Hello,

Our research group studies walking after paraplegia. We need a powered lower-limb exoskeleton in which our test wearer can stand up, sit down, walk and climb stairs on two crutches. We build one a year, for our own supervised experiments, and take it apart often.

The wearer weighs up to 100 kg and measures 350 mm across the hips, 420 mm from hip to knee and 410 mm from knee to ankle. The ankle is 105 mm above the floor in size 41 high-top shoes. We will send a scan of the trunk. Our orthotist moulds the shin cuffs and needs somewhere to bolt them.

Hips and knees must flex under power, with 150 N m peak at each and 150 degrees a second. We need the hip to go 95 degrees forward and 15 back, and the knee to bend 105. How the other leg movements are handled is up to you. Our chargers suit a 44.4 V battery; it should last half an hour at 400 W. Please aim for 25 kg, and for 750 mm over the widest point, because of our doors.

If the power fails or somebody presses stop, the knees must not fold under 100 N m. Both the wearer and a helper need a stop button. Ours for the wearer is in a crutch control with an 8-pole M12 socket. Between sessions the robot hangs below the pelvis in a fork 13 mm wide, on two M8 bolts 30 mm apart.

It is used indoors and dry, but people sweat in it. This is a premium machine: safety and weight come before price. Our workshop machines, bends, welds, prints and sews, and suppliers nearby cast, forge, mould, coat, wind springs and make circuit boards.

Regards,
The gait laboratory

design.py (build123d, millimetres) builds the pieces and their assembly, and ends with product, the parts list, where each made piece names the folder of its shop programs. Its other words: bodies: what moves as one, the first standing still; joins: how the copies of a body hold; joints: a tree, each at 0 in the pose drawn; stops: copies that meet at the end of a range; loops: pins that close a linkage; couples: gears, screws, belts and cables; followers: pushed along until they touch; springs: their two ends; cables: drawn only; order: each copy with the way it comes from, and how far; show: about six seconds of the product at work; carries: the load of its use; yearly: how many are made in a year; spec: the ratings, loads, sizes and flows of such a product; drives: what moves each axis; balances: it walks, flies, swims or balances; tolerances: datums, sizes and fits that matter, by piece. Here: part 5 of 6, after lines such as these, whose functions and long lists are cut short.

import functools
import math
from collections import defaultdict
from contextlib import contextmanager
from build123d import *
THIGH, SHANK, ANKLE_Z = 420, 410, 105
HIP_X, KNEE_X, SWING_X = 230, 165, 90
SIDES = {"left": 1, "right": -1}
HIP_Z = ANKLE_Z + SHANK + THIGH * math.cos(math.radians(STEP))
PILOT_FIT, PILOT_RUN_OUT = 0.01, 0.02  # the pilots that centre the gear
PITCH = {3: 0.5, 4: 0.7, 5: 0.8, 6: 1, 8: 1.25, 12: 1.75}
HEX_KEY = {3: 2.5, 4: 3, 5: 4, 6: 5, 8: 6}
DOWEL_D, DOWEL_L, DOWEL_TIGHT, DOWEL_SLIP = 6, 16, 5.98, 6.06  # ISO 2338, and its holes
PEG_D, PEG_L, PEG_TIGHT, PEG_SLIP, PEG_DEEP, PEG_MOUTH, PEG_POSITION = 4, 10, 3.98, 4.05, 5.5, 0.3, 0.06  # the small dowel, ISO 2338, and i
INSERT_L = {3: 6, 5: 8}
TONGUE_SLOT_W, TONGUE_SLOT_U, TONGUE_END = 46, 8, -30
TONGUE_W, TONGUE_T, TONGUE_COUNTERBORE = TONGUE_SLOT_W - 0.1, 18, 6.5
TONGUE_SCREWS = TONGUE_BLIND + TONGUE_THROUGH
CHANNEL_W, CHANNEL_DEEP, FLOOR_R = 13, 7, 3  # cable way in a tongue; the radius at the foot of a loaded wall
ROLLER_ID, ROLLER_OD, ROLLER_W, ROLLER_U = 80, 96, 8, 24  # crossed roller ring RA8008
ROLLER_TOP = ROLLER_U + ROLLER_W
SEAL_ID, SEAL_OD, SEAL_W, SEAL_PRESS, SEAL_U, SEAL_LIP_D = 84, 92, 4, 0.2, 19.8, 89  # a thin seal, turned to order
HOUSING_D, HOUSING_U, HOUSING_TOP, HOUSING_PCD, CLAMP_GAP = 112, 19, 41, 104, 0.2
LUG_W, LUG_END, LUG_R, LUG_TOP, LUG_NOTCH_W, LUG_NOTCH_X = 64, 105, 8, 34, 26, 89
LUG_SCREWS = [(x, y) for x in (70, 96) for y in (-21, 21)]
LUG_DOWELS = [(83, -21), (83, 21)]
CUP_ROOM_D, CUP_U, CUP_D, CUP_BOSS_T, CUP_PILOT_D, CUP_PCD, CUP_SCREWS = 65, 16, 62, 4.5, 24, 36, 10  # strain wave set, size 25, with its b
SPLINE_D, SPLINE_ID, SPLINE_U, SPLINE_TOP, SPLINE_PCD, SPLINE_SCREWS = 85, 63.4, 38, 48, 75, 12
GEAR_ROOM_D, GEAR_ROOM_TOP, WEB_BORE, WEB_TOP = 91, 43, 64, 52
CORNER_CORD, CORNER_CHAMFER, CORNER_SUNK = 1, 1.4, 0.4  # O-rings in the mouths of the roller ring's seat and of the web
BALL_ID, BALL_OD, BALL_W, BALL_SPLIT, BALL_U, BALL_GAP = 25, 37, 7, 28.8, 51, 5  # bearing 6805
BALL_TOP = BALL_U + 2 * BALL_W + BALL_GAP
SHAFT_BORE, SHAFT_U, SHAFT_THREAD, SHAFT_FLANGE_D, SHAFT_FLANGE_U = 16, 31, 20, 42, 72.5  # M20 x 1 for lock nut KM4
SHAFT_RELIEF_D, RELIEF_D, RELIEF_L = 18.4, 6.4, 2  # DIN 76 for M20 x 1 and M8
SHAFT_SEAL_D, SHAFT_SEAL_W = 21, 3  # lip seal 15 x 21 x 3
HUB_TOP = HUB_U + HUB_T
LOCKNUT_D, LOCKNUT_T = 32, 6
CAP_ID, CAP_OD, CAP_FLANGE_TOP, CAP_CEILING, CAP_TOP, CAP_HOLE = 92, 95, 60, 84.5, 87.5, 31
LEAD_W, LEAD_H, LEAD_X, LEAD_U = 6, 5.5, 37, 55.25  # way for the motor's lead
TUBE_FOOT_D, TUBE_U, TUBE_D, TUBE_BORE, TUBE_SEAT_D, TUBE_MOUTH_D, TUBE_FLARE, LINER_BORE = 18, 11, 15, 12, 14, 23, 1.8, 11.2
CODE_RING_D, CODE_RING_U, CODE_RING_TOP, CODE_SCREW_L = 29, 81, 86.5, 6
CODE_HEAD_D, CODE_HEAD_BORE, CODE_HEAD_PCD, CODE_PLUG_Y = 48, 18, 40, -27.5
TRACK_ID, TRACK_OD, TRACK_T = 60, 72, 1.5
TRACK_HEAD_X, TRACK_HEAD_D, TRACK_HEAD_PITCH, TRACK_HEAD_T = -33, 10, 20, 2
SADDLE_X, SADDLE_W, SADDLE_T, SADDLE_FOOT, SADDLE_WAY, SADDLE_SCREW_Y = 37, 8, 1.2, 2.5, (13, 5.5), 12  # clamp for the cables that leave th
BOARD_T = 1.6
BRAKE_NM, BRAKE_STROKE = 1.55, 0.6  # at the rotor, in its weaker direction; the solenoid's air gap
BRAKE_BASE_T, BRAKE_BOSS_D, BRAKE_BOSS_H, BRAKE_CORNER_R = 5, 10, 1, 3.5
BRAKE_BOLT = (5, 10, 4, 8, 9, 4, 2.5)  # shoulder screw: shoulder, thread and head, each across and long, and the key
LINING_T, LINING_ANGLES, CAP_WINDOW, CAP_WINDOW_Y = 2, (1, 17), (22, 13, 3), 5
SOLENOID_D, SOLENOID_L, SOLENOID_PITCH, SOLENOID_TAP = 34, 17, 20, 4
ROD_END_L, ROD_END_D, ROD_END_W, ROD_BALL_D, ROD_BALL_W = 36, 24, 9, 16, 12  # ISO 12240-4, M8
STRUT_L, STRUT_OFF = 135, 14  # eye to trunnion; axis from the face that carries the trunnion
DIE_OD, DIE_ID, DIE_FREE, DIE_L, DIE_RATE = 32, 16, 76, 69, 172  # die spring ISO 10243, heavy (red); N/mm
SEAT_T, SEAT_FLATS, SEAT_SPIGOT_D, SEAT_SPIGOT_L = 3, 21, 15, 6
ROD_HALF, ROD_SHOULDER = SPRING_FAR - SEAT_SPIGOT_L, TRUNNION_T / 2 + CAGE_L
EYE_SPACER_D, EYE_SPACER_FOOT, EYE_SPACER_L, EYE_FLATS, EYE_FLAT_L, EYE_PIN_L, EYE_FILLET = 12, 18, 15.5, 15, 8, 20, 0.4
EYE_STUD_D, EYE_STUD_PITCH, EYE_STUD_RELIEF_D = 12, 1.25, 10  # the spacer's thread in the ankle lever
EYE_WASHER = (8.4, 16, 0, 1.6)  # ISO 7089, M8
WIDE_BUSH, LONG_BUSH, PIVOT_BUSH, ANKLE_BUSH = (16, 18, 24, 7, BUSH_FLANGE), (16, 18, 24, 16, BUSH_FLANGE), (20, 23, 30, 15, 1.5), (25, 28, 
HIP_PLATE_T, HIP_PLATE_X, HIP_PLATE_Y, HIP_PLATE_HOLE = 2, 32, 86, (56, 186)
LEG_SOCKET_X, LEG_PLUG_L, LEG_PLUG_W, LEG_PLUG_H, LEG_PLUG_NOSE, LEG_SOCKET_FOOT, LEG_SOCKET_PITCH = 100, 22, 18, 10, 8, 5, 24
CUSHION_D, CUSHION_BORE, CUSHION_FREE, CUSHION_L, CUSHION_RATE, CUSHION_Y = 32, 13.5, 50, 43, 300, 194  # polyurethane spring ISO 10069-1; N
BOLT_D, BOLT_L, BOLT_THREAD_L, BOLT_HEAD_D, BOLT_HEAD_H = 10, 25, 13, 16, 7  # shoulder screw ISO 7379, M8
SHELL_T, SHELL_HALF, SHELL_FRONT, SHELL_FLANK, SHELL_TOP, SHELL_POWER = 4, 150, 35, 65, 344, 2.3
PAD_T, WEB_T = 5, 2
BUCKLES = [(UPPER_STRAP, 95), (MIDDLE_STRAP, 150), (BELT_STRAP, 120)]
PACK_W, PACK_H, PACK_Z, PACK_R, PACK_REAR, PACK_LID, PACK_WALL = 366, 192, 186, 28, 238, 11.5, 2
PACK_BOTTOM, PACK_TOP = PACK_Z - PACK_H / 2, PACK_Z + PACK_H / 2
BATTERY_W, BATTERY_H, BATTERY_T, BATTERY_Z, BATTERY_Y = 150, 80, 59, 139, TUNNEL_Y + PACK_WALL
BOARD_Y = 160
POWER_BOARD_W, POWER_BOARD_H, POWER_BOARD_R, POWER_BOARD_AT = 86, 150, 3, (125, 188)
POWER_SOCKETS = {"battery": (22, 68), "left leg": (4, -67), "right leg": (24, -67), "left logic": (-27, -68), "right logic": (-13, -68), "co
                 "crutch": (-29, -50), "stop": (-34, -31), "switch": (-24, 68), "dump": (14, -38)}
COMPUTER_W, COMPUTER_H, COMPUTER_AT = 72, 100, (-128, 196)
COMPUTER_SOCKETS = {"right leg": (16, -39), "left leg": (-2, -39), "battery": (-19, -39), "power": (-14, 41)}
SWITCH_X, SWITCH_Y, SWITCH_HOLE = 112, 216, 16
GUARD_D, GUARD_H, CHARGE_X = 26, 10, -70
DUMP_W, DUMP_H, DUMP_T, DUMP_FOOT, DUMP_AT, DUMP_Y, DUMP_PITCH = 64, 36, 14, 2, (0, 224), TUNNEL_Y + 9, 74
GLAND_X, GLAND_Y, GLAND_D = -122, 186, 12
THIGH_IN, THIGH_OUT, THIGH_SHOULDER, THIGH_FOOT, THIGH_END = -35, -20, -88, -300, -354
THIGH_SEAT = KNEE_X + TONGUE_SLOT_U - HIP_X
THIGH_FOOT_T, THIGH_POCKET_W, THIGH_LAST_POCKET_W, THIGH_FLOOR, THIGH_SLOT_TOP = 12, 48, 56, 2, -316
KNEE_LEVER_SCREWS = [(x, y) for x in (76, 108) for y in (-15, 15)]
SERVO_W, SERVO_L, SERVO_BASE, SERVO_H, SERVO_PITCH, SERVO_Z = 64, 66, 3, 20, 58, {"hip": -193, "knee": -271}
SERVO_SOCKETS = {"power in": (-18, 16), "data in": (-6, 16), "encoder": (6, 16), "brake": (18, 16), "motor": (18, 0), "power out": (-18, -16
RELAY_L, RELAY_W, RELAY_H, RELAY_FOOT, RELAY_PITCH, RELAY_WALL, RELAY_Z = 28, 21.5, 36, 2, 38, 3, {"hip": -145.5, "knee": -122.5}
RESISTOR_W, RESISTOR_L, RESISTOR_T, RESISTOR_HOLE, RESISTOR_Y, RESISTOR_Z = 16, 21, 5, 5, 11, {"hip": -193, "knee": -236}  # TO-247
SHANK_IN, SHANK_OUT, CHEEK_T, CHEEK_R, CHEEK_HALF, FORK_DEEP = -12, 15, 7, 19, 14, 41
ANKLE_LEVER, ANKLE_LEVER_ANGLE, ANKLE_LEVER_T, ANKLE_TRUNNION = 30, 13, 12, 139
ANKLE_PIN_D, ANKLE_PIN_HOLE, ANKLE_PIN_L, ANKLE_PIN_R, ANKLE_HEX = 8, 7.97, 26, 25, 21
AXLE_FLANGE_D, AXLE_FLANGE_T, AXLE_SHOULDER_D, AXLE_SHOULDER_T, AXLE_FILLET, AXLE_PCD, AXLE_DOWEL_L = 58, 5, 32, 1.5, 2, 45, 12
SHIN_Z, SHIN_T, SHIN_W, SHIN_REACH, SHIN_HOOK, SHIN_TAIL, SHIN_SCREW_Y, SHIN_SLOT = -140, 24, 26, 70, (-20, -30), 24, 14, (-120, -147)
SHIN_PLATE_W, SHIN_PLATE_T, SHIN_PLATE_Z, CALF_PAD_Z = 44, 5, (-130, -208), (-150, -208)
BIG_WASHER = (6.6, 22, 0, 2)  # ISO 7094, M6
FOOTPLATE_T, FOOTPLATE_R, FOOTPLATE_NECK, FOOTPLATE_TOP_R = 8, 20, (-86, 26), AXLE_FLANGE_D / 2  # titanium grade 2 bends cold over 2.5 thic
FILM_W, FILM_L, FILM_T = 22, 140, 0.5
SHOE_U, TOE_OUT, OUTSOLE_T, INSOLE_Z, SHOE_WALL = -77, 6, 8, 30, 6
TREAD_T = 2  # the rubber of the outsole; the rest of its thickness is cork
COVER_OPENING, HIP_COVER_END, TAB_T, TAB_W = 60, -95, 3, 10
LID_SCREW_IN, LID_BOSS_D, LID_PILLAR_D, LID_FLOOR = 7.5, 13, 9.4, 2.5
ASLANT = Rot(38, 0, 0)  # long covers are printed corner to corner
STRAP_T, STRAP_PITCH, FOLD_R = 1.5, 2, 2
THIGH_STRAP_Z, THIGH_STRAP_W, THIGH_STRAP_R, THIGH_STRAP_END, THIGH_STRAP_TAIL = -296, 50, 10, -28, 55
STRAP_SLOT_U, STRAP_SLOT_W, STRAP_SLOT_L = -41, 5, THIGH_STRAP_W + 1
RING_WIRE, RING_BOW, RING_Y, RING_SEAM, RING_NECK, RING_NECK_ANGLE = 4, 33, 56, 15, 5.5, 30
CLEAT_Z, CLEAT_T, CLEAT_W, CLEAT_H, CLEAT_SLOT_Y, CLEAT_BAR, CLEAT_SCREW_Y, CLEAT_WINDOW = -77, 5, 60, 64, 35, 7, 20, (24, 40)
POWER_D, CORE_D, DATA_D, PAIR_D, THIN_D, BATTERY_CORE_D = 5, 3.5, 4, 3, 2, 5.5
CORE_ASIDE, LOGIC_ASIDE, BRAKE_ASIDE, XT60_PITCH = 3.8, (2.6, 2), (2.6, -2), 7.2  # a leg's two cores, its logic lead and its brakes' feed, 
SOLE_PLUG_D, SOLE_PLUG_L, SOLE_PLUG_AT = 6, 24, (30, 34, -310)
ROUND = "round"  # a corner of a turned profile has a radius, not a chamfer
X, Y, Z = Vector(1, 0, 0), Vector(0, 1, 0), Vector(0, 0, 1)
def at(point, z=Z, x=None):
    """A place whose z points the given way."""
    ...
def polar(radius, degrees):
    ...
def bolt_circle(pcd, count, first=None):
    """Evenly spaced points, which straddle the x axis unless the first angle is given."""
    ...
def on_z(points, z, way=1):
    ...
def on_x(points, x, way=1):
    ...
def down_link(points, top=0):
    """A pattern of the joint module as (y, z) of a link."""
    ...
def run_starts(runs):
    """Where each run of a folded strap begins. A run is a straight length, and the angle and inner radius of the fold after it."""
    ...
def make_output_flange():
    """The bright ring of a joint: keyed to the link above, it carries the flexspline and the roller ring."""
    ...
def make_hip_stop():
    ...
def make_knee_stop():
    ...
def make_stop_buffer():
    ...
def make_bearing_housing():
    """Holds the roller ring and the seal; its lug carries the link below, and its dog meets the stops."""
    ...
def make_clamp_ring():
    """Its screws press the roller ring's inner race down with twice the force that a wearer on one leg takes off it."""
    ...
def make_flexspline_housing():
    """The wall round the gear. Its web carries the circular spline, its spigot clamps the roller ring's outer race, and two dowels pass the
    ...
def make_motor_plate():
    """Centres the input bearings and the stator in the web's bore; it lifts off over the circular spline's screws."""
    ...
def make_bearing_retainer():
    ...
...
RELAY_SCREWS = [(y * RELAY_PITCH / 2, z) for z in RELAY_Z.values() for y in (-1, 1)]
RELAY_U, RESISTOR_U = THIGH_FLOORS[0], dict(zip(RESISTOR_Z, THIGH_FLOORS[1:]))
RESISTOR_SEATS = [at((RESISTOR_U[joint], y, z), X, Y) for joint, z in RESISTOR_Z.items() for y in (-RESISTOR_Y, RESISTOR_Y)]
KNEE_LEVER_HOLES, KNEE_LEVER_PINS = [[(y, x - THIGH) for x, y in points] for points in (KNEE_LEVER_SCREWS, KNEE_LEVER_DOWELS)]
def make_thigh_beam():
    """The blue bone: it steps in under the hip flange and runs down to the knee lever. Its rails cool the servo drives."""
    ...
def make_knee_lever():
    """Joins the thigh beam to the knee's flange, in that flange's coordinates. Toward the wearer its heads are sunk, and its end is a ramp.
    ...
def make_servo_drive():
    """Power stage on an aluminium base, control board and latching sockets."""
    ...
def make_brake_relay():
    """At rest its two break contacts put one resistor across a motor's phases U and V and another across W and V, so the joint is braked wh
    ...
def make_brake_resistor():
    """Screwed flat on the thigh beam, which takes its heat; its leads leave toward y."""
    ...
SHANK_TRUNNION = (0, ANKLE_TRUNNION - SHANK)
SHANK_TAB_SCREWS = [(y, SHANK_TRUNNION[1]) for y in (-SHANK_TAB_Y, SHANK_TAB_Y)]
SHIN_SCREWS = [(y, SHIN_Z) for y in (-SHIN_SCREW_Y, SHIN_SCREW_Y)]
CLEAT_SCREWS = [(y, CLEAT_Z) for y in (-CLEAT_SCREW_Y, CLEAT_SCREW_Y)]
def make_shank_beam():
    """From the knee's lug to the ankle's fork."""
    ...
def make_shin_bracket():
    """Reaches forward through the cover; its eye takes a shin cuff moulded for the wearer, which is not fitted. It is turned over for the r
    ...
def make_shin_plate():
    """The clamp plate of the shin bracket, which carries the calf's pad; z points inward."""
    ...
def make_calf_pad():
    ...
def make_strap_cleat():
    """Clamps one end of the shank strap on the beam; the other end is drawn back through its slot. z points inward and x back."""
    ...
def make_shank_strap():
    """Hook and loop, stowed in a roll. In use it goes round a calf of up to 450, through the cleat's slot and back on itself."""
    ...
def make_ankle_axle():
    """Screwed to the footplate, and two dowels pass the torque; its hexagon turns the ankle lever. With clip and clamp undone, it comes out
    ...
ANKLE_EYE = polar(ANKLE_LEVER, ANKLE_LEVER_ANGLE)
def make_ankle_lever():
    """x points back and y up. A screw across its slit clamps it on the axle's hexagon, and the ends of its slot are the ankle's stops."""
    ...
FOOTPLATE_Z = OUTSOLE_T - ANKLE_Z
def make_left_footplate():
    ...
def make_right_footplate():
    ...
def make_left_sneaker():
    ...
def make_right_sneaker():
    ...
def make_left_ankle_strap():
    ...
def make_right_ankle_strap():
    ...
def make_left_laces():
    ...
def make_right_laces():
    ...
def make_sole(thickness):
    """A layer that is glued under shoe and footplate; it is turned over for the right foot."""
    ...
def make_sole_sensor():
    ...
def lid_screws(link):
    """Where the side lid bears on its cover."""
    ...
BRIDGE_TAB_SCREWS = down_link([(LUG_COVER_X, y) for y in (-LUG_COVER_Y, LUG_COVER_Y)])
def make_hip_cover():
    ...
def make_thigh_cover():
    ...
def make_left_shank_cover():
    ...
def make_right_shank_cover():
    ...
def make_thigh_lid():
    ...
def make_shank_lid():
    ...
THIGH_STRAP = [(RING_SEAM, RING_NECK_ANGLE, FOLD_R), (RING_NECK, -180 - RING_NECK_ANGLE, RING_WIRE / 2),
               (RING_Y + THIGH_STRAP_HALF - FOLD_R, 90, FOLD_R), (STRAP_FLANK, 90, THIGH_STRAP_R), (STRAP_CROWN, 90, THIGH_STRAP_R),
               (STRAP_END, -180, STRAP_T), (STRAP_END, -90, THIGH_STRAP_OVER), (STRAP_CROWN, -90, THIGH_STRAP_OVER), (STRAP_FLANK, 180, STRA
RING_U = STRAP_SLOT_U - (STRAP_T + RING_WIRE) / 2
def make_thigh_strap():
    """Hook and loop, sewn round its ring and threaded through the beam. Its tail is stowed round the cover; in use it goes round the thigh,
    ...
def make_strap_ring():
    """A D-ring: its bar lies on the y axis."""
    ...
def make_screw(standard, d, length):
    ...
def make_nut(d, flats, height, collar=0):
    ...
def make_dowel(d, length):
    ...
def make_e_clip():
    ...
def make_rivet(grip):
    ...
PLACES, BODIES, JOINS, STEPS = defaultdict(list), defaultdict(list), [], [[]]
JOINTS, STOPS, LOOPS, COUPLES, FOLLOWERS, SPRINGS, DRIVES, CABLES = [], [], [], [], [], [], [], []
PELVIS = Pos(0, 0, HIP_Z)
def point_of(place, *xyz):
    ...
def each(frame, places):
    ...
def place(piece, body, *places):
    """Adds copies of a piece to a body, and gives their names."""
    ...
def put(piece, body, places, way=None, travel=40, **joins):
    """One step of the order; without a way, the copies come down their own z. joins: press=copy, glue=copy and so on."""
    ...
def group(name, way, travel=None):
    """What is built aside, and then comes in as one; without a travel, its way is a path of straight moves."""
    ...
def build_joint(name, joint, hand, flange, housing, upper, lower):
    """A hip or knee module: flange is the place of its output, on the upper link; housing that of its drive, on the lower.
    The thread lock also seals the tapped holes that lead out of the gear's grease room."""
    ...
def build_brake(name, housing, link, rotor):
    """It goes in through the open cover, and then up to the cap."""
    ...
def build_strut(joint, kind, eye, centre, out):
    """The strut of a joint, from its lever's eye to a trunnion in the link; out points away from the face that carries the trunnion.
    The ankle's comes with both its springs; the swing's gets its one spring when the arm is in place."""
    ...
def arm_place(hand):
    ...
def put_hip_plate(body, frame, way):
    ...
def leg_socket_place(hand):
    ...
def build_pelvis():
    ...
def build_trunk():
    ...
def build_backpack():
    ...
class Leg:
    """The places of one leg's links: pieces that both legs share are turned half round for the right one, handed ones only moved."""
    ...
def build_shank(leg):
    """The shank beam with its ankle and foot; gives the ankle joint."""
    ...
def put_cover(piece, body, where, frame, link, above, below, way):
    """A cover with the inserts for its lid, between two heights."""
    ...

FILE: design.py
def build_leg(leg):
    side, out, thigh, shank, foot = leg.side, leg.out, leg.thigh_body, leg.shank_body, leg.foot_body
    tongue_heads = on_z(TONGUE_SCREWS, TONGUE_SLOT_U - TONGUE_T + TONGUE_COUNTERBORE, -1)
    with group(side + " leg", out, 120):
        beam = put("Thigh beam", thigh, [leg.thigh])
        put("Dowel 6x16", thigh, each(leg.thigh, on_x(down_link(LUG_DOWELS), HOUSING_U - DOWEL_L / 2)), press=beam)
        put("Dowel 6x16", thigh, each(leg.thigh, on_x(KNEE_LEVER_PINS, THIGH_SEAT + DOWEL_L / 2, -1)), press=beam)
        put("Brake relay", thigh, each(leg.thigh, on_x([(0, z) for z in RELAY_Z.values()], RELAY_U)), travel=60)
        put("Button screw M3x10, thread lock", thigh, each(leg.thigh, on_x(RELAY_SCREWS, RELAY_U - RELAY_WALL, -1)))
        put("Nut M3", thigh, each(leg.thigh, on_x(RELAY_SCREWS, RELAY_U + RELAY_FOOT)), travel=60)
        put("Brake resistor", thigh, each(leg.thigh, RESISTOR_SEATS))
        put("Button screw M3x10, thread lock", thigh, [leg.thigh * seat * Pos(0, 0, RESISTOR_T) for seat in RESISTOR_SEATS])
        with group(side + " hip module", out, 40):
            build_joint(side + " hip", "hip", leg.hand, leg.hip_flange, leg.hip_housing, leg.arm_body, thigh)
        put("Cap screw M8x30, thread lock", thigh, each(leg.hip_housing, on_z(LUG_SCREWS, LUG_TOP)))
        put("Knee lever", thigh, [leg.knee_flange], -out)
        put("Cap screw M6x20, thread lock", thigh, each(leg.knee_flange, on_z(KNEE_LEVER_SCREWS, TONGUE_SLOT_U - TONGUE_T + TONGUE_COUNTERBORE, -1)))
        with group(side + " knee module", out, 40):
            knee_rotor = build_joint(side + " knee", "knee", leg.hand, leg.knee_flange, leg.knee_housing, thigh, shank)
        put("Cap screw M6x20, thread lock", thigh, each(leg.knee_flange, tongue_heads))
        with group(side + " shank and foot", -out, 60):
            ankle = build_shank(leg)
        put("Cap screw M8x30, thread lock", shank, each(leg.knee_housing, on_z(LUG_SCREWS, LUG_TOP)))
        for joint, servo in leg.servos.items():
            put("Servo drive", thigh, [servo])
            put("Button screw M3x8, thread lock", thigh, each(leg.thigh, on_x(servo_screws(joint), THIGH_OUT + SERVO_BASE)))

        put_cover("Hip cover", thigh, leg.thigh, leg.thigh, "thigh", 0, HIP_COVER_END, out)
        put_cover("Thigh cover", thigh, leg.thigh, leg.thigh, "thigh", HIP_COVER_END, -THIGH, out)
        put_cover(leg.own("shank cover"), shank, leg.handed_shank * ASLANT.inverse(), leg.shank, "shank", 0, -SHANK, out)
        for body, frame, tabs, u in ((thigh, leg.thigh, THIGH_TAB_SCREWS, THIGH_OUT), (shank, leg.shank, SHANK_TAB_SCREWS, SHANK_OUT)):
            put("Button screw M4x10, thread lock", body, each(frame, on_x(BRIDGE_TAB_SCREWS, LUG_TOP + TAB_T) + on_x(tabs, u + TAB_T)), travel=30)
        build_brake(side + " knee brake", leg.knee_housing, shank, knee_rotor)
        put("Cap screw M4x30, thread lock", shank, each(leg.knee_housing, on_z(BRAKE_SCREWS, CAP_FLANGE_TOP + BRAKE_BASE_T)), travel=70)

        u = SHANK_OUT + STRUT_OFF
        eye = point_of(leg.handed_foot, leg.hand * u, *ANKLE_EYE)
        put("Eye spacer", foot, [at(eye - out * (ROD_BALL_W / 2), -out, Y)], out)  # 70 N m, with thread lock
        build_strut(ankle, "ankle", eye, point_of(leg.shank, u, *SHANK_TRUNNION), out)
        put("Nut M8, thread lock", foot, [at(eye + out * (ROD_BALL_W / 2), out, Y)])  # 18 N m
        bracket = leg.handed_shank * Pos(leg.hand * SHANK_OUT, 0, SHIN_Z) * Rot(0, 90 - 90 * leg.hand, 0)
        put("Shin bracket", shank, [bracket], -Plane(leg.handed_shank).y_dir, 80)
        put("Sole lead plug", shank, [leg.handed_shank * Pos(leg.hand * SOLE_PLUG_AT[0], *SOLE_PLUG_AT[1:]) * Rot(180, 0, 0)], out, 60)
        inside = leg.shank * at((SHANK_IN, 0, SHIN_Z), -X, -Y)
        plate = put("Shin plate", shank, [inside])
        put("Countersunk screw M6x45", shank, each(leg.shank, on_x(SHIN_SCREWS, SHANK_IN - SHIN_PLATE_T, -1)), travel=50)
        put("Calf pad", shank, [inside * Pos(0, 0, SHIN_PLATE_T)], glue=plate)
        back = Y * leg.hand
        put("Shank strap", shank, [leg.shank * at(Vector(SHANK_IN - STRAP_T / 2, 0, CLEAT_Z) + back * (CLEAT_W / 2), Z * leg.hand, -back)], -out)
        put("Strap cleat", shank, [leg.shank * at((SHANK_IN - STRAP_T, 0, CLEAT_Z), -X, back)], Plane(leg.handed_shank).y_dir, 80)
        put("Countersunk screw M6x16, thread lock", shank, each(leg.shank, on_x(CLEAT_SCREWS, SHANK_IN - STRAP_T - CLEAT_T, -1)))
    put("Cap screw M6x20, thread lock", leg.arm_body, each(leg.hip_flange, tongue_heads), travel=30)
    STEPS[-1].append({"put": place("Leg plug", leg.arm_body, leg_socket_place(leg.hand)), "path": [out * (LEG_PLUG_NOSE + 2), Z * -60]})
    put_hip_plate(leg.arm_body, arm_place(leg.hand), -leg.hand)
    for body, frame, link in ((thigh, leg.thigh, "thigh"), (shank, leg.shank, "shank")):
        put(link.capitalize() + " side lid", body, [frame * ASLANT.inverse()], out)
        put("Button screw M3x8", body, [frame * p * Pos(0, 0, LID_FLOOR) for p in lid_screws(link)])
    level = leg.thigh * Pos(0, 0, THIGH_STRAP_Z) * Rot(90 - 90 * leg.hand, 0, 0)
    strap = place("Thigh strap", thigh, level * Pos(STRAP_SLOT_U, RING_Y) * Rot(0, 0, -90) * run_starts(THIGH_STRAP)[2].inverse())
    loop = place("Strap ring", thigh, level * at((RING_U, RING_Y, 0), Y, -X))
    STEPS[-1].append({"put": strap, "in_place": "threaded"})
    STEPS[-1].append({"put": loop, "along": strap[0]})


# ---------------------------------------------------------------- wiring
def run(body, frame, *points):
    return [(body, point_of(frame, *p)) for p in points]


def lead(d, colour, *runs):
    """A cable along straight runs, with every corner bent at three diameters."""
    route = [corner for part in runs for corner in part]
    ways = [(b - a).normalized() for (_, a), (_, b) in zip(route, route[1:])]
    through = [[*route[0], ways[0]]]
    for (body, corner), before, after in zip(route[1:], ways, ways[1:]):
        cut = 3.01 * d * math.tan(math.radians(before.get_angle(after)) / 2)
        through += [[body, corner - before * cut, before], [body, corner + after * cut, after]] if cut > 0.5 else [[body, corner, after]]
    CABLES.append({"d": d, "finish": colour + " rubber", "through": through + [[*route[-1], ways[-1]]]})


def board_socket(name, y, aside=0):
    x, z = POWER_BOARD_AT[0] - POWER_SOCKETS[name][0] - aside, POWER_BOARD_AT[1] + POWER_SOCKETS[name][1]
    return (x, BOARD_Y + BOARD_T, z), (x, y, z)


def computer_socket(name, y):
    x, z = COMPUTER_AT[0] - COMPUTER_SOCKETS[name][0], COMPUTER_AT[1] + COMPUTER_SOCKETS[name][1]
    return (x, BOARD_Y + BOARD_T + 14, z), (x, y, z)


def wire_leg(leg):
    hand, side, arm, thigh, shank = leg.hand, leg.side, leg.arm_body, leg.thigh_body, leg.shank_body
    channel_u, over_cap, plug_u = TONGUE_SLOT_U - CHANNEL_DEEP + POWER_D / 2 + 0.1, CAP_TOP + SADDLE_FOOT + SADDLE_WAY[1] / 2, CAP_TOP + BOARD_T + 2.5
    arch_u, clamp_x = over_cap + 4.5, (SADDLE_X - SADDLE_W, SADDLE_X + SADDLE_W)
    gx, gy, joiner = hand * PACK_GROMMETS[0][0], PACK_GROMMETS[0][1], leg_socket_place(hand)
    joiner_z = joiner.position.Z - HIP_Z

    def servo(joint, socket, rise, aside=0):
        x, y = SERVO_SOCKETS[socket]
        return run(thigh, leg.servos[joint], (x + aside, y, SERVO_H + rise), (x + aside, y, SERVO_H))

    def to_joiner(d, colour, in_pack, dx, dy):
        """From the backpack through both grommets, with a loop for the swing, to the socket in the pelvic arm."""
        x, y = gx + hand * dx, gy + hand * dy
        lead(d, colour, run("pelvis", PELVIS, *in_pack, (x, y, PACK_BOTTOM + 15), (x, y, PACK_BOTTOM - 9), (x - hand * 21, y, PACK_BOTTOM - 32)),
             run(arm, PELVIS, (x, y, TONGUE_W / 2 + 12), (x, y, joiner_z + dx)), run(arm, joiner, (-LEG_PLUG_L, dy, dx)))

    def to_hip(d, colour, aside, end, over=0):
        """From the plug in the pelvic arm along the tongue and through the hip, to its drive or relay; a thin lead lies over the row of three."""
        up = aside * hand
        near, far = point_of(leg.hip_flange, over, aside, 0), point_of(leg.hip_housing, over, aside, 0)
        twist = leg.hip_flange.position + ((near + far) / 2 - leg.hip_flange.position) * math.sqrt(2) + leg.out * SPLINE_TOP
        lead(d, colour, run(arm, joiner, (LEG_PLUG_L, aside, over), (LEG_PLUG_L + 14 + up / 2, aside, up + over)),
             run(arm, PELVIS, (hand * (254 + over), 125, up), (hand * (250 + over), 86, up)),
             run(arm, leg.hip_flange, (65, aside, channel_u + over), (over, aside, channel_u + over), (over, aside, CUP_U + 10)), [(arm, twist)],
             run(thigh, leg.hip_housing, (over, aside, BALL_TOP), (over, aside, arch_u - over), *[(x, aside, over_cap - 0.6 * over) for x in clamp_x], (75, aside, over_cap - 4 - over)), end)

    for way, colour in ((1, "red"), (-1, "black")):
        pole = way * XT60_PITCH / 2
        across_pack = [*board_socket("right leg", 208 + 2 * way, pole), (94, 208 + 2 * way, 199), (gx - 8, 208 + 2 * way, 199), (gx - 6, gy + way * CORE_ASIDE, 130)]
        to_joiner(CORE_D, colour, board_socket("left leg", gy + way * CORE_ASIDE, pole) if side == "left" else across_pack, 0, hand * way * CORE_ASIDE)
        to_hip(CORE_D, colour, hand * way * CORE_ASIDE, servo("hip", "power in", 42 + 3 * hand * way, 2 * hand * way))
        lead(CORE_D, colour, servo("hip", "power out", 17, 2 * way)[::-1], servo("knee", "power in", 17, 2 * way))
    to_joiner(DATA_D, "green", [*computer_socket("left leg", 218), (-112, 218, 201), (gx, 218, 201), (gx, 200, 135)] if side == "left" else computer_socket("right leg", 189), 0, 0)
    for colour, (dx, dy) in (("blue", LOGIC_ASIDE), ("yellow", BRAKE_ASIDE)):
        across_pack = [*board_socket("right logic", 180, -dy), *[(x, 200 - dy, z) for x, z in ((136, 150), (128, 194), (gx - 5, 194))]]
        to_joiner(THIN_D, colour, board_socket("left logic", gy + dy, -dy) if side == "left" else across_pack, dx, dy)
    to_hip(DATA_D, "green", 0, servo("hip", "data in", 30))
    lead(DATA_D, "green", servo("hip", "data out", 17)[::-1], servo("knee", "data in", 17))
    lead(POWER_D, "orange", run(thigh, leg.hip_housing, (LEAD_X, 0, LEAD_U), (66, 0, LEAD_U), (100, 18, 50)), servo("hip", "motor", 30, POWER_D / 2))
    lead(DATA_D, "grey", run(thigh, leg.hip_housing, (6, CODE_PLUG_Y, plug_u), (54, CODE_PLUG_Y, plug_u), (100, -6, 58)), servo("hip", "encoder", 26))
    for body, housing in ((thigh, leg.hip_housing), (shank, leg.knee_housing)):
        lead(THIN_D, "grey", run(body, housing, (TRACK_HEAD_X, -3.5, plug_u + 0.3), (TRACK_HEAD_X + 2, -16, plug_u + 1), (-18, CODE_PLUG_Y, plug_u), (-6, CODE_PLUG_Y, plug_u)))
    brake_u, relay_top = THIGH_OUT + SERVO_H + 15, RELAY_U + RELAY_H
    for joint, way in (("hip", []), ("knee", [(brake_u, 25, SERVO_Z["hip"] - 20), (brake_u, 25, RELAY_Z["hip"] - 10)])):
        lead(DATA_D, "brown", servo(joint, "brake", 15)[::-1], run(thigh, leg.thigh, *way, (brake_u, 8, RELAY_Z[joint]), (relay_top, 8, RELAY_Z[joint])))
    feed = RELAY_Z["knee"] + THIN_D
    to_hip(THIN_D, "yellow", BRAKE_ASIDE[1], run(thigh, leg.thigh, (50, -8, feed), (relay_top, -8, feed)), BRAKE_ASIDE[0])
    link = [(u, -8, z) for z, us in ((RELAY_Z["knee"], (relay_top, brake_u)), (RELAY_Z["hip"], (brake_u, relay_top))) for u in us]
    lead(THIN_D, "yellow", run(thigh, leg.thigh, *link))
    phase_u = brake_u + POWER_D
    for joint, aside, way in (("hip", -POWER_D / 2, []), ("knee", POWER_D / 2, [(phase_u, 26.5, z) for z in (SERVO_Z["knee"] + 26, RELAY_Z["hip"] - 15)])):
        lead(POWER_D, "orange", servo(joint, "motor", 20, aside)[::-1], run(thigh, leg.thigh, *way, (phase_u, 0, RELAY_Z[joint]), (relay_top, 0, RELAY_Z[joint])))
    for (joint, z), beside in zip(RELAY_Z.items(), (17, 21.5)):
        end, low = RESISTOR_Z[joint] + RESISTOR_L - RESISTOR_HOLE, THIGH_OUT - 3
        for way in (1, -1):
            under_drive = [(low, way * beside, end + 25)] * (joint == "knee")
            lead(PAIR_D, "white", run(thigh, leg.thigh, (relay_top, way * 4, z + 7), (relay_top + 10, way * 4, z + 7), (relay_top + 10, way * beside, z - 7), (low, way * beside, z - 7),
                                      *under_drive, (RESISTOR_U[joint] + RESISTOR_T / 2, way * RESISTOR_Y, end)))

    def through_knee(socket, rise, aside, in_tube=None, in_plug=0, over=0):
        """aside is its place in the row of three, and in_tube where it lies in the tube if that is elsewhere; the two thin leads lie one over the other."""
        u, z, (x, y) = KNEE_X - HIP_X + channel_u + over, THIGH_SLOT_TOP - 10 - over, in_tube or (0, aside)
        return (servo("knee", socket, rise, in_plug)[::-1] + run(thigh, leg.thigh, (THIGH_OUT + SERVO_H + rise, aside, z), (u, aside, z), (u, aside, -THIGH - x), (u + 18 - 2 * x, y, -THIGH - x))
                + run(shank, leg.knee_housing, (x, y, BALL_TOP + 5 * x), (x, aside, arch_u + over), *[(at_x, aside, over_cap + over) for at_x in clamp_x]))

    lead(POWER_D, "orange", through_knee("motor", 17, 2.6, in_plug=-POWER_D / 2), run(shank, leg.knee_housing, (72, 2.6, CAP_TOP + 2.5), (72, 0, LEAD_U), (LEAD_X, 0, LEAD_U)))
    lead(DATA_D, "grey", through_knee("encoder", 26, -2), run(shank, leg.knee_housing, (58, -2, plug_u - 3), (58, CODE_PLUG_Y + 1, plug_u - 4), (40, CODE_PLUG_Y + 1, plug_u - 1.5), (20, CODE_PLUG_Y, plug_u), (6, CODE_PLUG_Y, plug_u)))
    sole_plug = [(hand * SOLE_PLUG_AT[0], SOLE_PLUG_AT[1], SOLE_PLUG_AT[2] - z) for z in (-15, 0, SOLE_PLUG_L)]
    lead(THIN_D, "brown", through_knee("brake", 12, -5.2, (-3.2, -3), -3.5, THIN_D / 2), run(shank, leg.knee_housing, (62, -5.2, over_cap + THIN_D / 2), (78, -4, 90)),
         run(shank, leg.knee_housing * SOLENOID_PLACE, *[(*polar(SOLENOID_D / 2 + off, -135), SOLENOID_L / 2) for off in (6, 0)]))
    lead(THIN_D, "black", through_knee("sole", 8, -5.2, (3.2, -3), over=-THIN_D / 2), run(shank, leg.knee_housing, (62, -5.2, over_cap - THIN_D / 2), (92, -8, 81), (120, -8, 81)),
         run(shank, leg.handed_shank, *[(hand * u, y, z) for u, y, z in ((68, 12, -134), (37, 29, -158), (32, 35, -200))], *sole_plug[:2]))
    lead(THIN_D, "black", run(shank, leg.handed_shank, sole_plug[2], *[(hand * u, y, z) for u, y, z in ((*SOLE_PLUG_AT[:2], -358), (6, 34, -363), (-1, 34, -376), (-14, 52, -388))]),
         run(leg.foot_body, leg.handed_foot, *[(hand * u, y, z) for u, y, z in ((-23, 44, -14), (-31, 38, -70), (-43, 23, FOOTPLATE_Z + FOOTPLATE_T + 1.7), (SHOE_U + FILM_W / 2, 8, FOOTPLATE_Z + FOOTPLATE_T + 1.1))]))


CRUTCH_LEAD = [(-390, 130, 840), (-414, 150, 690), (-410, 150, 515), (-393, 150, 330), (-414, 150, 140),
               (-375, 155, 65), (-285, 127, 2), (-245, 30, 2), (-230, -85, 2), (-245, -250, 2), (-285, -322, 2), (-322, -346, 2), (-347, -305, 2), (-346, -220, 2), (-316, -157, 2),
               (-286, -140, 2), (-264, -204, 2), (-273, -280, 6.5), (-300, -362, 7.5), (-315, -400, 7.5)]
SWITCH_BODY = {"stop": 35, "switch": 30, "charge": 18}


def wire_backpack():
    def inside(d, colour, *points):
        lead(d, colour, run("pelvis", PELVIS, *points))

    top = BATTERY_Z + BATTERY_H / 2
    for way, colour in ((1, "red"), (-1, "black")):
        inside(BATTERY_CORE_D, colour, (50 - 4 * way, 232, top), (50 - 4 * way, 232, top + 56 + 4 * way), *board_socket("battery", 198 - 3 * way, way * XT60_PITCH / 2)[::-1])
    inside(DATA_D, "black", (CHARGE_X, SWITCH_Y, PACK_TOP - SWITCH_BODY["charge"]), (CHARGE_X, SWITCH_Y, 248), (-60, 233, 210), (-60, 233, top))
    inside(THIN_D, "grey", (-68, 230, top), (-68, 230, top + 8), (-90, 222, top + 4), *computer_socket("battery", 188)[::-1])
    inside(POWER_D, "black", *board_socket("dump", 196), (80, 194, DUMP_AT[1] - 10), (DUMP_AT[0] + DUMP_W / 2, 194, DUMP_AT[1] - 10))
    inside(POWER_D, "black", *board_socket("computer", 181), (160, 226, 150), (130, 226, 194), (-76, 226, 194), (-90, 226, 228), *computer_socket("power", 200)[::-1])
    inside(DATA_D, "yellow", *board_socket("stop", 186), (150, 212, 210), (SWITCH_X, SWITCH_Y, 226), (SWITCH_X, SWITCH_Y, PACK_TOP - SWITCH_BODY["stop"]))
    inside(DATA_D, "black", *board_socket("switch", 196), (128, 207, 220), (-SWITCH_X + 30, 207, 220), (-SWITCH_X, SWITCH_Y, 224), (-SWITCH_X, SWITCH_Y, PACK_TOP - SWITCH_BODY["switch"]))
    lead(DATA_D, "black", run("pelvis", PELVIS, *board_socket("crutch", 178), (156, 220, 187), (GLAND_X, 220, 187), (GLAND_X, GLAND_Y, PACK_BOTTOM + 20), (GLAND_X, GLAND_Y, PACK_BOTTOM - 36)),
         run("right pelvic arm", PELVIS, (-142, 208, 42), (-185, 200, 34), (-245, 112, 32), (-335, 104, 22)), run("pelvis", Pos(), *CRUTCH_LEAD))
    put("Crutch plug", "pelvis", [at(CRUTCH_LEAD[-1], Vector(CRUTCH_LEAD[-1]) - Vector(CRUTCH_LEAD[-2]))], Z)


LEGS = [Leg(side) for side in SIDES]
build_pelvis()
build_trunk()
build_backpack()
wire_backpack()
for one in LEGS:
    build_leg(one)
    wire_leg(one)

SCREWS = {"Cap": "ISO4762", "Button": "ISO7380", "Countersunk": "ISO10642", "Set": "ISO4026"}


def copies(piece, shape):
    return [where * shape for where in PLACES[piece]]


def screw_size(piece):
    kind, _, size = piece.split(",")[0].split()
    return SCREWS[kind], size


def screws(piece):
    standard, size = screw_size(piece)
    return copies(piece, make_screw(standard, *map(int, size[1:].split("x"))))


if __name__ == "__main__":
    assembly = Compound(children=[
        *copies("Backplate", make_backplate()),  # Backplate
        *copies("Pivot bridge", make_pivot_bridge()),  # Pivot bridge
        *copies("Pivot pin", make_pivot_pin()),  # Pivot pin
        *copies("Plunger", make_plunger()),  # Plunger
        *copies("Yoke bush", make_yoke_bush()),  # Yoke bush
        *copies("Stand lug", make_stand_lug()),  # Stand lug
        *copies("Left pelvic arm", make_left_pelvic_arm()),  # Left pelvic arm
        *copies("Right pelvic arm", make_right_pelvic_arm()),  # Right pelvic arm
        *copies("Hip plate", make_hip_plate()),  # Hip plate
        *copies("Trunk shell", make_trunk_shell()),  # Trunk shell
        *copies("Trunk liner", make_trunk_liner()),  # Trunk liner
        *copies("Sacrum pad", make_sacrum_pad()),  # Sacrum pad
        *copies("Left corset wing", make_left_wing()),  # Left corset wing
        *copies("Right corset wing", make_right_wing()),  # Right corset wing
        *copies("Left belt pad", make_left_belt_pad()),  # Left belt pad
        *copies("Right belt pad", make_right_belt_pad()),  # Right belt pad
        *copies("Backpack case", make_backpack_case()),  # Backpack case
        *copies("Backpack lid", make_backpack_lid()),  # Backpack lid
        *copies("Battery pad", make_battery_pad()),  # Battery pad
        *copies("Distribution board", make_distribution_board()),  # Distribution board
        *copies("Output flange", make_output_flange()),  # Output flange
        *copies("Hip stop", make_hip_stop()),  # Hip stop
        *copies("Knee stop", make_knee_stop()),  # Knee stop
        *copies("Stop buffer", make_stop_buffer()),  # Stop buffer
        *copies("Bearing housing", make_bearing_housing()),  # Bearing housing
        *copies("Clamp ring", make_clamp_ring()),  # Clamp ring
        *copies("Flexspline housing", make_flexspline_housing()),  # Flexspline housing
        *copies("Motor plate", make_motor_plate()),  # Motor plate
        *copies("Bearing retainer", make_bearing_retainer()),  # Bearing retainer
        *copies("Inner spacer", make_inner_spacer()),  # Inner spacer
        *copies("Outer spacer", make_outer_spacer()),  # Outer spacer
        *copies("Input shaft", make_input_shaft()),  # Input shaft
        *copies("Rotor hub", make_rotor_hub()),  # Rotor hub
        *copies("Motor cap", make_motor_cap()),  # Motor cap
        *copies("Cable tube", make_cable_tube()),  # Cable tube
        *copies("Brake bracket", make_brake_bracket()),  # Brake bracket
        *copies("Brake lever", make_brake_lever()),  # Brake lever
        *copies("Brake spring", make_brake_spring()),  # Brake spring
        *copies("Trunnion", make_trunnion()),  # Trunnion
        *copies("Ankle trunnion", make_ankle_trunnion()),  # Ankle trunnion
        *copies("Strut rod", make_strut_rod()),  # Strut rod
        *copies("Ankle rod", make_ankle_rod()),  # Ankle rod
        *copies("Spring seat", make_spring_seat()),  # Spring seat
        *copies("Die spring seat", make_die_spring_seat()),  # Die spring seat
        *copies("Spring cup", make_spring_cup()),  # Spring cup
        *copies("Eye spacer", make_eye_spacer()),  # Eye spacer
        *copies("Guide bush", make_guide_bush()),  # Guide bush
        *copies("Strut spring", make_strut_spring()),  # Strut spring
        *copies("Ankle spring", make_ankle_spring()),  # Ankle spring
        *copies("Thigh beam", make_thigh_beam()),  # Thigh beam
        *copies("Knee lever", make_knee_lever()),  # Knee lever
        *copies("Shank beam", make_shank_beam()),  # Shank beam
        *copies("Shin bracket", make_shin_bracket()),  # Shin bracket
        *copies("Shin plate", make_shin_plate()),  # Shin plate
        *copies("Calf pad", make_calf_pad()),  # Calf pad
        *copies("Strap cleat", make_strap_cleat()),  # Strap cleat
        *copies("Shank strap", make_shank_strap()),  # Shank strap
        *copies("Thigh strap", make_thigh_strap()),  # Thigh strap
        *copies("Ankle axle", make_ankle_axle()),  # Ankle axle

        *copies("Ankle lever", make_ankle_lever()),  # Ankle lever
        *copies("Left footplate", make_left_footplate()),  # Left footplate
        *copies("Right footplate", make_right_footplate()),  # Right footplate
        *copies("Midsole", make_sole(OUTSOLE_T - TREAD_T)),  # Midsole
        *copies("Outsole", make_sole(TREAD_T)),  # Outsole
        *copies("Hip cover", make_hip_cover()),  # Hip cover
        *copies("Thigh cover", make_thigh_cover()),  # Thigh cover
        *copies("Left shank cover", make_left_shank_cover()),  # Left shank cover
        *copies("Right shank cover", make_right_shank_cover()),  # Right shank cover
        *copies("Thigh side lid", make_thigh_lid()),  # Thigh side lid
        *copies("Shank side lid", make_shank_lid()),  # Shank side lid
        *copies("Flexspline", make_flexspline()),  # Flexspline
        *copies("Circular spline", make_circular_spline()),  # Circular spline
        *copies("Wave generator", make_wave_generator()),  # Wave generator
        *copies("Motor stator", make_stator()),  # Motor stator
        *copies("Motor rotor", make_rotor()),  # Motor rotor
        *copies("Crossed roller inner ring", make_ring(ROLLER_ID, (ROLLER_ID + ROLLER_OD) / 2 - 0.1, ROLLER_U, ROLLER_TOP, inner_edge=[0.5])),  # Crossed roller inner ring
        *copies("Crossed roller outer ring", make_ring((ROLLER_ID + ROLLER_OD) / 2, ROLLER_OD, ROLLER_U, ROLLER_TOP, outer_edge=[0.5])),  # Crossed roller outer ring
        *copies("Input bearing inner ring", make_ring(BALL_ID, BALL_SPLIT, 0, BALL_W, inner_edge=[0.3])),  # Input bearing inner ring
        *copies("Input bearing outer ring", make_ring(BALL_SPLIT + 0.1, BALL_OD, 0, BALL_W, outer_edge=[0.3])),  # Input bearing outer ring
        *copies("Shaft nut, thread lock", make_shaft_nut()),  # Shaft nut, thread lock
        *copies("Output seal", make_lip_seal(SEAL_ID, SEAL_OD, SEAL_W, SEAL_U)),  # Output seal
        *copies("Shaft seal", make_lip_seal(TUBE_D, SHAFT_SEAL_D, SHAFT_SEAL_W, 0)),  # Shaft seal
        *copies("Tube liner", make_tube_liner()),  # Tube liner
        *copies("Cable clamp", make_cable_clamp()),  # Cable clamp
        *copies("Web O-ring", make_o_ring(WEB_BORE, CORNER_CORD)),  # Web O-ring
        *copies("Housing O-ring", make_o_ring(ROLLER_OD, CORNER_CORD)),  # Housing O-ring
        *copies("Joint encoder ring", make_joint_encoder_ring()),  # Joint encoder ring
        *copies("Joint encoder head", make_joint_encoder_head()),  # Joint encoder head
        *copies("Motor encoder ring", make_ring(TRACK_ID, TRACK_OD, HUB_TOP, HUB_TOP + TRACK_T)),  # Motor encoder ring
        *copies("Motor encoder head", make_motor_encoder_head()),  # Motor encoder head
        *copies("Servo drive", make_servo_drive()),  # Servo drive
        *copies("Brake relay", make_brake_relay()),  # Brake relay
        *copies("Brake resistor", make_brake_resistor()),  # Brake resistor
        *copies("Brake lining", make_brake_lining()),  # Brake lining
        *copies("Brake solenoid", make_solenoid()),  # Brake solenoid
        *copies("Solenoid armature", make_solenoid_armature()),  # Solenoid armature
        *copies("Brake pivot bolt, thread lock", make_shoulder_screw(*BRAKE_BOLT)),  # Brake pivot bolt, thread lock
        *copies("Shunt regulator", make_shunt_regulator()),  # Shunt regulator
        *copies("Battery", make_battery()),  # Battery
        *copies("Computer", make_computer()),  # Computer
        *copies("Emergency stop button", make_panel_switch(32, 20, SWITCH_BODY["stop"])),  # Emergency stop button
        *copies("Main switch", make_panel_switch(15, 7, SWITCH_BODY["switch"])),  # Main switch
        *copies("Charge socket", make_panel_switch(19, 9, SWITCH_BODY["charge"])),  # Charge socket
        *copies("Switch nut", make_nut(SWITCH_HOLE, 19, 3)),  # Switch nut
        *copies("Cable gland", make_gland()),  # Cable gland
        *copies("Gland nut", make_nut(GLAND_D, 15, 4)),  # Gland nut
        *copies("Crutch plug", make_crutch_plug()),  # Crutch plug
        *copies("Leg socket", make_leg_socket()),  # Leg socket
        *copies("Leg plug", make_leg_plug()),  # Leg plug
        *copies("Sole lead plug", make_dowel(SOLE_PLUG_D, SOLE_PLUG_L)),  # Sole lead plug
        *copies("Case grommet", make_grommet(PACK_WALL)),  # Case grommet
        *copies("Plate grommet", make_grommet(HIP_PLATE_T)),  # Plate grommet
        *copies("Cable tie", make_cable_tie()),  # Cable tie
        *copies("Rod end", make_rod_end()),  # Rod end
        *copies("Rod end ball", make_rod_end_ball()),  # Rod end ball
        *copies("Die spring", make_ring(DIE_ID, DIE_OD, 0, DIE_L)),  # Die spring
        *copies("Swing cushion", make_ring(CUSHION_BORE, CUSHION_D, 0, CUSHION_L)),  # Swing cushion
        *copies("Shoulder bolt, thread lock", make_shoulder_screw(BOLT_D, BOLT_L, 8, BOLT_THREAD_L, BOLT_HEAD_D, BOLT_HEAD_H, HEX_KEY[6])),  # Shoulder bolt, thread lock
        *copies("Wide bush", make_bush(*WIDE_BUSH)),  # Wide bush
        *copies("Long bush", make_bush(*LONG_BUSH)),  # Long bush
        *copies("Ankle bush", make_bush(*ANKLE_BUSH, (AXLE_FILLET + 0.5, ROUND))),  # Ankle bush
        *copies("Pivot bush", make_bush(*PIVOT_BUSH)),  # Pivot bush
        *copies("Ratchet buckle", make_buckle()),  # Ratchet buckle
        *copies("Buckle catch", make_buckle_pawl()),  # Buckle catch
        *copies("Upper strap", ladder_strap(*BUCKLES[0])),  # Upper strap
        *copies("Middle strap", ladder_strap(*BUCKLES[1])),  # Middle strap
        *copies("Belt strap", ladder_strap(*BUCKLES[2])),  # Belt strap
        *copies("Strap ring", make_strap_ring()),  # Strap ring
        *copies("Sole pressure sensor", make_sole_sensor()),  # Sole pressure sensor
        *copies("Left sneaker", make_left_sneaker()),  # Left sneaker
        *copies("Left ankle strap", make_left_ankle_strap()),  # Left ankle strap
        *copies("Left laces", make_left_laces()),  # Left laces
        *copies("Right sneaker", make_right_sneaker()),  # Right sneaker
        *copies("Right ankle strap", make_right_ankle_strap()),  # Right ankle strap
        *copies("Right laces", make_right_laces()),  # Right laces
        *copies("Large washer M6", make_ring(*BIG_WASHER)),  # Large washer M6
        *copies("Dowel 6x16", make_dowel(DOWEL_D, DOWEL_L)),  # Dowel 6x16
        *copies("Dowel 6x12", make_dowel(DOWEL_D, AXLE_DOWEL_L)),  # Dowel 6x12
        *copies("Dowel 4x10", make_dowel(PEG_D, PEG_L)),  # Dowel 4x10
        *copies("Stop pin", make_dowel(ANKLE_PIN_D, ANKLE_PIN_L)),  # Stop pin
        *copies("E-clip", make_e_clip()),  # E-clip
        *copies("Thin nut M8", make_nut(8, 13, 4)),  # Thin nut M8
        *copies("Nut M8, thread lock", make_nut(8, 13, 6.8)),  # Nut M8, thread lock
        *copies("Nut M3", make_nut(3, 5.5, 2.4)),  # Nut M3
        *copies("Lock nut M12", make_nut(12, 18, 10.8, 14.4)),  # Lock nut M12
        *copies("Washer M12", make_ring(13, 24, 0, 2.5)),  # Washer M12
        *copies("Washer M8", make_ring(*EYE_WASHER)),  # Washer M8
        *copies("Washer M4", make_ring(4.3, 9, 0, 0.8)),  # Washer M4
        *copies("Rivet", make_rivet(SHELL_T + PAD_T + 0.8)),  # Rivet
        *copies("Insert M3", make_ring(3, 4, -INSERT_L[3], 0)),  # Insert M3
        *copies("Insert M5", make_ring(5, 6, -INSERT_L[5], 0)),  # Insert M5
        *screws("Button screw M3x10, thread lock"),  # Button screw M3x10, thread lock
        *screws("Button screw M3x5, thread lock"),  # Button screw M3x5, thread lock
        *screws("Button screw M3x6, thread lock"),  # Button screw M3x6, thread lock
        *screws("Button screw M3x8"),  # Button screw M3x8
        *screws("Button screw M3x8, thread lock"),  # Button screw M3x8, thread lock
        *screws("Button screw M4x10, thread lock"),  # Button screw M4x10, thread lock
        *screws("Button screw M5x10, thread lock"),  # Button screw M5x10, thread lock
        *screws("Button screw M6x10, thread lock"),  # Button screw M6x10, thread lock
        *screws("Button screw M8x25, thread lock"),  # Button screw M8x25, thread lock
        *screws("Cap screw M4x12, thread lock"),  # Cap screw M4x12, thread lock
        *screws("Cap screw M4x25, thread lock"),  # Cap screw M4x25, thread lock
        *screws("Cap screw M4x30, thread lock"),  # Cap screw M4x30, thread lock
        *screws("Cap screw M5x12, thread lock"),  # Cap screw M5x12, thread lock
        *screws("Cap screw M6x20, thread lock"),  # Cap screw M6x20, thread lock
        *screws("Cap screw M6x25, thread lock"),  # Cap screw M6x25, thread lock
        *screws("Cap screw M8x30, thread lock"),  # Cap screw M8x30, thread lock
        *screws("Cap screw M8x70"),  # Cap screw M8x70
        *screws("Countersunk screw M3x12, thread lock"),  # Countersunk screw M3x12, thread lock
        *screws("Countersunk screw M3x6, thread lock"),  # Countersunk screw M3x6, thread lock
        *screws("Countersunk screw M5x12, thread lock"),  # Countersunk screw M5x12, thread lock
        *screws("Countersunk screw M5x16, thread lock"),  # Countersunk screw M5x16, thread lock
        *screws("Countersunk screw M6x16, thread lock"),  # Countersunk screw M6x16, thread lock
        *screws("Countersunk screw M6x45"),  # Countersunk screw M6x45
        *screws("Set screw M3x6, thread lock"),  # Set screw M3x6, thread lock
        *screws("Set screw M4x10, thread lock"),  # Set screw M4x10, thread lock
    ])


def made(folder, material, finish, **more):
    return {"folder": folder, "material": material, "finish": finish, **more}


def bought(name, finish, grams, **more):
    return {"bought": name, "finish": finish, "grams": grams, **more}


def thread(d, start, end, male=False, pitch=None):
    return {"male": male, "d": d, "pitch": pitch or PITCH[d], "from": start, "to": end}


def pilot(d, z, size):
    """A round face that centres the gear."""
    return {"at": (0, d / 2, z), "size": size, "position": PILOT_RUN_OUT}


def rod_threads(strut):
    return [thread(8, (0, 0, end), (0, 0, math.copysign(ROD_HALF + RELIEF_L, end)), True) for end in ROD_ENDS[strut]]


STRONG, TURNED, STEEL, STAINLESS, TITANIUM = "aluminium 7075-T6", "aluminium 6061-T6", "alloy steel 42CrMo4", "stainless steel 304", "titanium grade 2"
BLUE, BLACK, CLOTH, PINK, CREAM = "#16348c paint", "#26241f plastic", "#171716 plastic", "#f0407c plastic", "#f3ecdc plastic"
REDUCER = "strain wave reducer set, size 25, 1:100, 67 N m rated, 157 N m peak"
MOTOR = "frameless brushless outrunner motor 89 x 10, 48 V, 1.3 N m rated, 3.6 N m peak, 3500 rpm, with thermistor"
ROLLER, ROD_END, BUCKLE = "crossed roller bearing RA8008UU, 80 x 96 x 8", "rod end M8 female, ISO 12240-4", "ratchet buckle for 22 mm strap"
SOLENOID = f"flat-face push solenoid {SOLENOID_D} x {SOLENOID_L} with economiser and clamp diode, 12 V, 1.5 W holding, 1 A for 0.2 s to pull in, 45 N at {BRAKE_STROKE} mm"
JOINER = "latching hybrid plug and socket, 2 poles of 30 A and 8 for signals"

product = {
    "name": "Powered lower-limb exoskeleton",
    "yearly": 1,
    "pieces": {
        "Backplate": made("backplate", STRONG, "aluminium"),
        "Pivot bridge": made("pivot_bridge", STRONG, "aluminium"),
        "Pivot pin": made("pivot_pin", STEEL, "blackened steel"),
        "Plunger": made("plunger", STEEL, "blackened steel"),
        "Yoke bush": made("yoke_bush", "acetal (POM)", "white plastic"),
        "Stand lug": made("stand_lug", STRONG, "aluminium"),
        "Left pelvic arm": made("left_pelvic_arm", STRONG, "aluminium"),
        "Right pelvic arm": made("right_pelvic_arm", STRONG, "aluminium"),
        "Hip plate": made("hip_plate", TURNED, BLUE),
        "Trunk shell": made("trunk_shell", "PA12", PINK, inside=CREAM),
        "Trunk liner": made("trunk_liner", "felt", CREAM),
        "Sacrum pad": made("sacrum_pad", "felt", CREAM),
        "Left corset wing": made("left_wing", "fabric", CLOTH),
        "Right corset wing": made("right_wing", "fabric", CLOTH),
        "Left belt pad": made("left_belt_pad", "fabric", CLOTH),
        "Right belt pad": made("right_belt_pad", "fabric", CLOTH),
        "Backpack case": made("backpack_case", "PA12", BLACK),
        "Backpack lid": made("backpack_lid", "PA12", BLACK),
        "Battery pad": made("battery_pad", "foam", "dark grey plastic"),
        "Distribution board": made("distribution_board", "FR4", "green plastic"),
        "Output flange": made("output_flange", STRONG, "aluminium"),
        "Hip stop": made("hip_stop", STAINLESS, "stainless steel"),
        "Knee stop": made("knee_stop", STAINLESS, "stainless steel"),
        "Stop buffer": made("stop_buffer", "rubber NBR", "black rubber"),
        "Bearing housing": made("bearing_housing", STRONG, "aluminium"),
        "Clamp ring": made("clamp_ring", STRONG, "aluminium"),
        "Flexspline housing": made("flexspline_housing", STRONG, "aluminium"),
        "Motor plate": made("motor_plate", STRONG, "aluminium"),
        "Bearing retainer": made("bearing_retainer", STAINLESS, "stainless steel"),
        "Inner spacer": made("inner_spacer", STEEL, "steel"),
        "Outer spacer": made("outer_spacer", STEEL, "steel"),
        "Input shaft": made("input_shaft", STEEL, "steel"),
        "Rotor hub": made("rotor_hub", STRONG, "aluminium"),
        "Motor cap": made("motor_cap", TURNED, "aluminium"),
        "Cable tube": made("cable_tube", STRONG, "aluminium"),
        "Brake bracket": made("brake_bracket", STRONG, "aluminium"),
        "Brake lever": made("brake_lever", STRONG, "aluminium"),
        "Brake spring": made("brake_spring", "spring steel", "steel"),
        "Trunnion": made("trunnion", STRONG, "aluminium"),
        "Ankle trunnion": made("ankle_trunnion", STRONG, "aluminium"),
        "Strut rod": made("strut_rod", STRONG, "aluminium", threads=rod_threads("swing")),
        "Ankle rod": made("ankle_rod", STEEL, "blackened steel", threads=rod_threads("ankle")),
        "Spring seat": made("spring_seat", STRONG, "aluminium", threads=[thread(8, (0, 0, -SEAT_SPIGOT_L), (0, 0, SEAT_T))]),
        "Die spring seat": made("die_spring_seat", STRONG, "aluminium", threads=[thread(8, (0, 0, -SEAT_SPIGOT_L), (0, 0, SEAT_T))]),
        "Spring cup": made("spring_cup", STRONG, "aluminium"),
        "Eye spacer": made("eye_spacer", STEEL, "blackened steel", threads=[
            thread(8, (0, 0, -EYE_PIN_L), (0, 0, -ROD_BALL_W), True), thread(EYE_STUD_D, (0, 0, EYE_STUD_END), (0, 0, EYE_SPACER_L + RELIEF_L), True, EYE_STUD_PITCH)]),
        "Guide bush": made("guide_bush", "acetal (POM)", "white plastic"),
        "Strut spring": made("strut_spring", "spring steel", "steel"),
        "Ankle spring": made("ankle_spring", "spring steel", "steel"),
        "Thigh beam": made("thigh_beam", STRONG, BLUE),
        "Knee lever": made("knee_lever", STRONG, "aluminium"),
        "Shank beam": made("shank_beam", STRONG, "aluminium"),
        "Shin bracket": made("shin_bracket", TURNED, "aluminium"),
        "Shin plate": made("shin_plate", TURNED, "aluminium"),
        "Calf pad": made("calf_pad", "foam", "grey plastic"),
        "Strap cleat": made("strap_cleat", STRONG, "aluminium"),
        "Shank strap": made("shank_strap", "fabric", CLOTH),
        "Thigh strap": made("thigh_strap", "fabric", CLOTH),
        "Ankle axle": made("ankle_axle", STEEL, "steel"),
        "Ankle lever": made("ankle_lever", STEEL, "blackened steel", threads=[thread(EYE_STUD_D, *[(*ANKLE_EYE, way * ANKLE_LEVER_T / 2) for way in (1, -1)], pitch=EYE_STUD_PITCH)]),
        "Left footplate": made("left_footplate", TITANIUM, "stainless steel"),
        "Right footplate": made("right_footplate", TITANIUM, "stainless steel"),
        "Midsole": made("midsole", "cork", PINK),
        "Outsole": made("outsole", "rubber NR", PINK),
        "Hip cover": made("hip_cover", "PA12", BLACK),
        "Thigh cover": made("thigh_cover", "PA12", BLACK),
        "Left shank cover": made("left_shank_cover", "PA12", BLACK),
        "Right shank cover": made("right_shank_cover", "PA12", BLACK),
        "Thigh side lid": made("thigh_lid", "PA12", "#121211 plastic"),
        "Shank side lid": made("shank_lid", "PA12", "#121211 plastic"),

        "Flexspline": bought(REDUCER, "steel", 75),
        "Circular spline": bought(REDUCER, "steel", 175, threads=[thread(4, (*p, SPLINE_TOP), (*p, SPLINE_U)) for p in bolt_circle(SPLINE_PCD, SPLINE_SCREWS)]),
        "Wave generator": bought(REDUCER, "steel", 140),
        "Motor stator": bought(MOTOR, "copper", 240),
        "Motor rotor": bought(MOTOR, "blackened steel", 110),
        "Crossed roller inner ring": bought(ROLLER, "steel", 52),
        "Crossed roller outer ring": bought(ROLLER, "steel", 58),
        "Input bearing inner ring": {"bought": "BEARING 6805"},
        "Input bearing outer ring": {"bought": "BEARING 6805"},
        "Shaft nut, thread lock": bought("bearing lock nut KM4, M20 x 1", "blackened steel", 19, threads=[thread(SHAFT_THREAD, (0, 0, 0), (0, 0, LOCKNUT_T), pitch=1)]),
        "Output seal": bought("radial shaft lip seal 84 x 92 x 4, NBR", "black rubber", 5, material="rubber NBR"),
        "Shaft seal": bought("radial shaft lip seal 15 x 21 x 3, NBR", "black rubber", 1.3, material="rubber NBR"),
        "Tube liner": bought("nylon cable sleeve 12 x 0.4, flared at one end", "white plastic", 2, material="PA6"),
        "Cable clamp": bought("nylon screw-down clamp for a flat bundle 13 x 5.5", "white plastic", 1, material="PA6"),
        "Web O-ring": {"bought": f"ORING {WEB_BORE}x{CORNER_CORD}"},
        "Housing O-ring": {"bought": f"ORING {ROLLER_OD}x{CORNER_CORD}"},
        "Joint encoder ring": bought("magnet ring 29 mm on a set-screw hub, for a 17-bit absolute encoder", "blackened steel", 14,
                                     threads=[thread(3, *[(d / 2, 0, CODE_SCREW.position.Z) for d in (CODE_RING_D, TUBE_SEAT_D)])]),
        "Joint encoder head": bought("17-bit absolute encoder read head, 5 V", "green plastic", 7),
        "Motor encoder ring": bought("magnet ring 72 mm for an incremental encoder", "black plastic", 8),
        "Motor encoder head": bought("incremental encoder read head, 5 V", "black plastic", 3),
        "Servo drive": bought("EtherCAT servo drive 60 V, 20 A lasting, 40 A peak, with a separate 12 V logic input and a 2 A brake output", "green plastic", 85),
        "Brake relay": bought("flange-mounting relay, two changeover contacts 15 A, coil 12 V 0.9 W", "grey plastic", 37),
        "Brake resistor": bought("thick-film power resistor 3.9 ohm 100 W, TO-247", "black plastic", 4),
        "Brake lining": bought(f"moulded friction lining {LINING_T} mm, friction 0.4, cut from the roll; holds {BRAKE_NM} N m in this brake", "dark grey plastic", 0.5),
        "Brake solenoid": bought(SOLENOID, "zinc steel", 86, threads=[thread(3, (*p, 0), (*p, SOLENOID_TAP)) for p in SOLENOID_SCREWS]),
        "Solenoid armature": bought(SOLENOID, "zinc steel", 11),
        "Brake pivot bolt, thread lock": bought("shoulder screw {} x {}, M{}".format(*BRAKE_BOLT), "blackened steel", 4, threads=[thread(4, (0, 0, 0), (0, 0, -BRAKE_BOLT[3]), True)]),
        "Shunt regulator": bought("shunt regulator with its brake resistor, 53 V, 1200 W for 1 s, 10 W lasting", "aluminium", 70),
        "Battery": bought("lithium battery 44.4 V 5 Ah, 222 Wh, 60 A, with protection board, charge lead, cell monitor and thermistor", "blue plastic", 1400),
        "Computer": bought("single-board computer 12 V 8 W, two Ethernet ports, with heat sink", "green plastic", 110),
        "Emergency stop button": bought("emergency stop mushroom button 16 mm, latching, 2 NC, 24 V 2 A", "red plastic", 25, threads=[thread(SWITCH_HOLE, (0, 0, 0), (0, 0, -14), True, 1)]),
        "Main switch": bought("latching push switch 16 mm, 60 V 3 A", "black plastic", 15, threads=[thread(SWITCH_HOLE, (0, 0, 0), (0, 0, -14), True, 1)]),
        "Charge socket": bought("keyed charging socket 16 mm with its dust cap, 60 V 5 A", "black plastic", 12, threads=[thread(SWITCH_HOLE, (0, 0, 0), (0, 0, -14), True, 1)]),
        "Switch nut": bought("panel nut M16 x 1", "black plastic", 1, material="PA6", threads=[thread(SWITCH_HOLE, (0, 0, 0), (0, 0, 3), pitch=1)]),
        "Cable gland": bought("cable gland M12 x 1.5 for 3 to 6 mm", "black plastic", 4, material="PA6", threads=[thread(GLAND_D, (0, 0, 0), (0, 0, -8), True, 1.5)]),
        "Gland nut": bought("gland nut M12 x 1.5", "black plastic", 1, material="PA6", threads=[thread(GLAND_D, (0, 0, 0), (0, 0, 4), pitch=1.5)]),
        "Crutch plug": bought("keyed M12 plug, 8 poles, on the crutch control's lead", "black plastic", 14),
        "Leg socket": bought(JOINER, "black plastic", 7, material="PA6", threads=[thread(3, (*p, LEG_SOCKET_TOP), (*p, LEG_PLUG_H / 2)) for p in LEG_SOCKET_SCREWS]),
        "Leg plug": bought(JOINER, "black plastic", 7, material="PA6"),
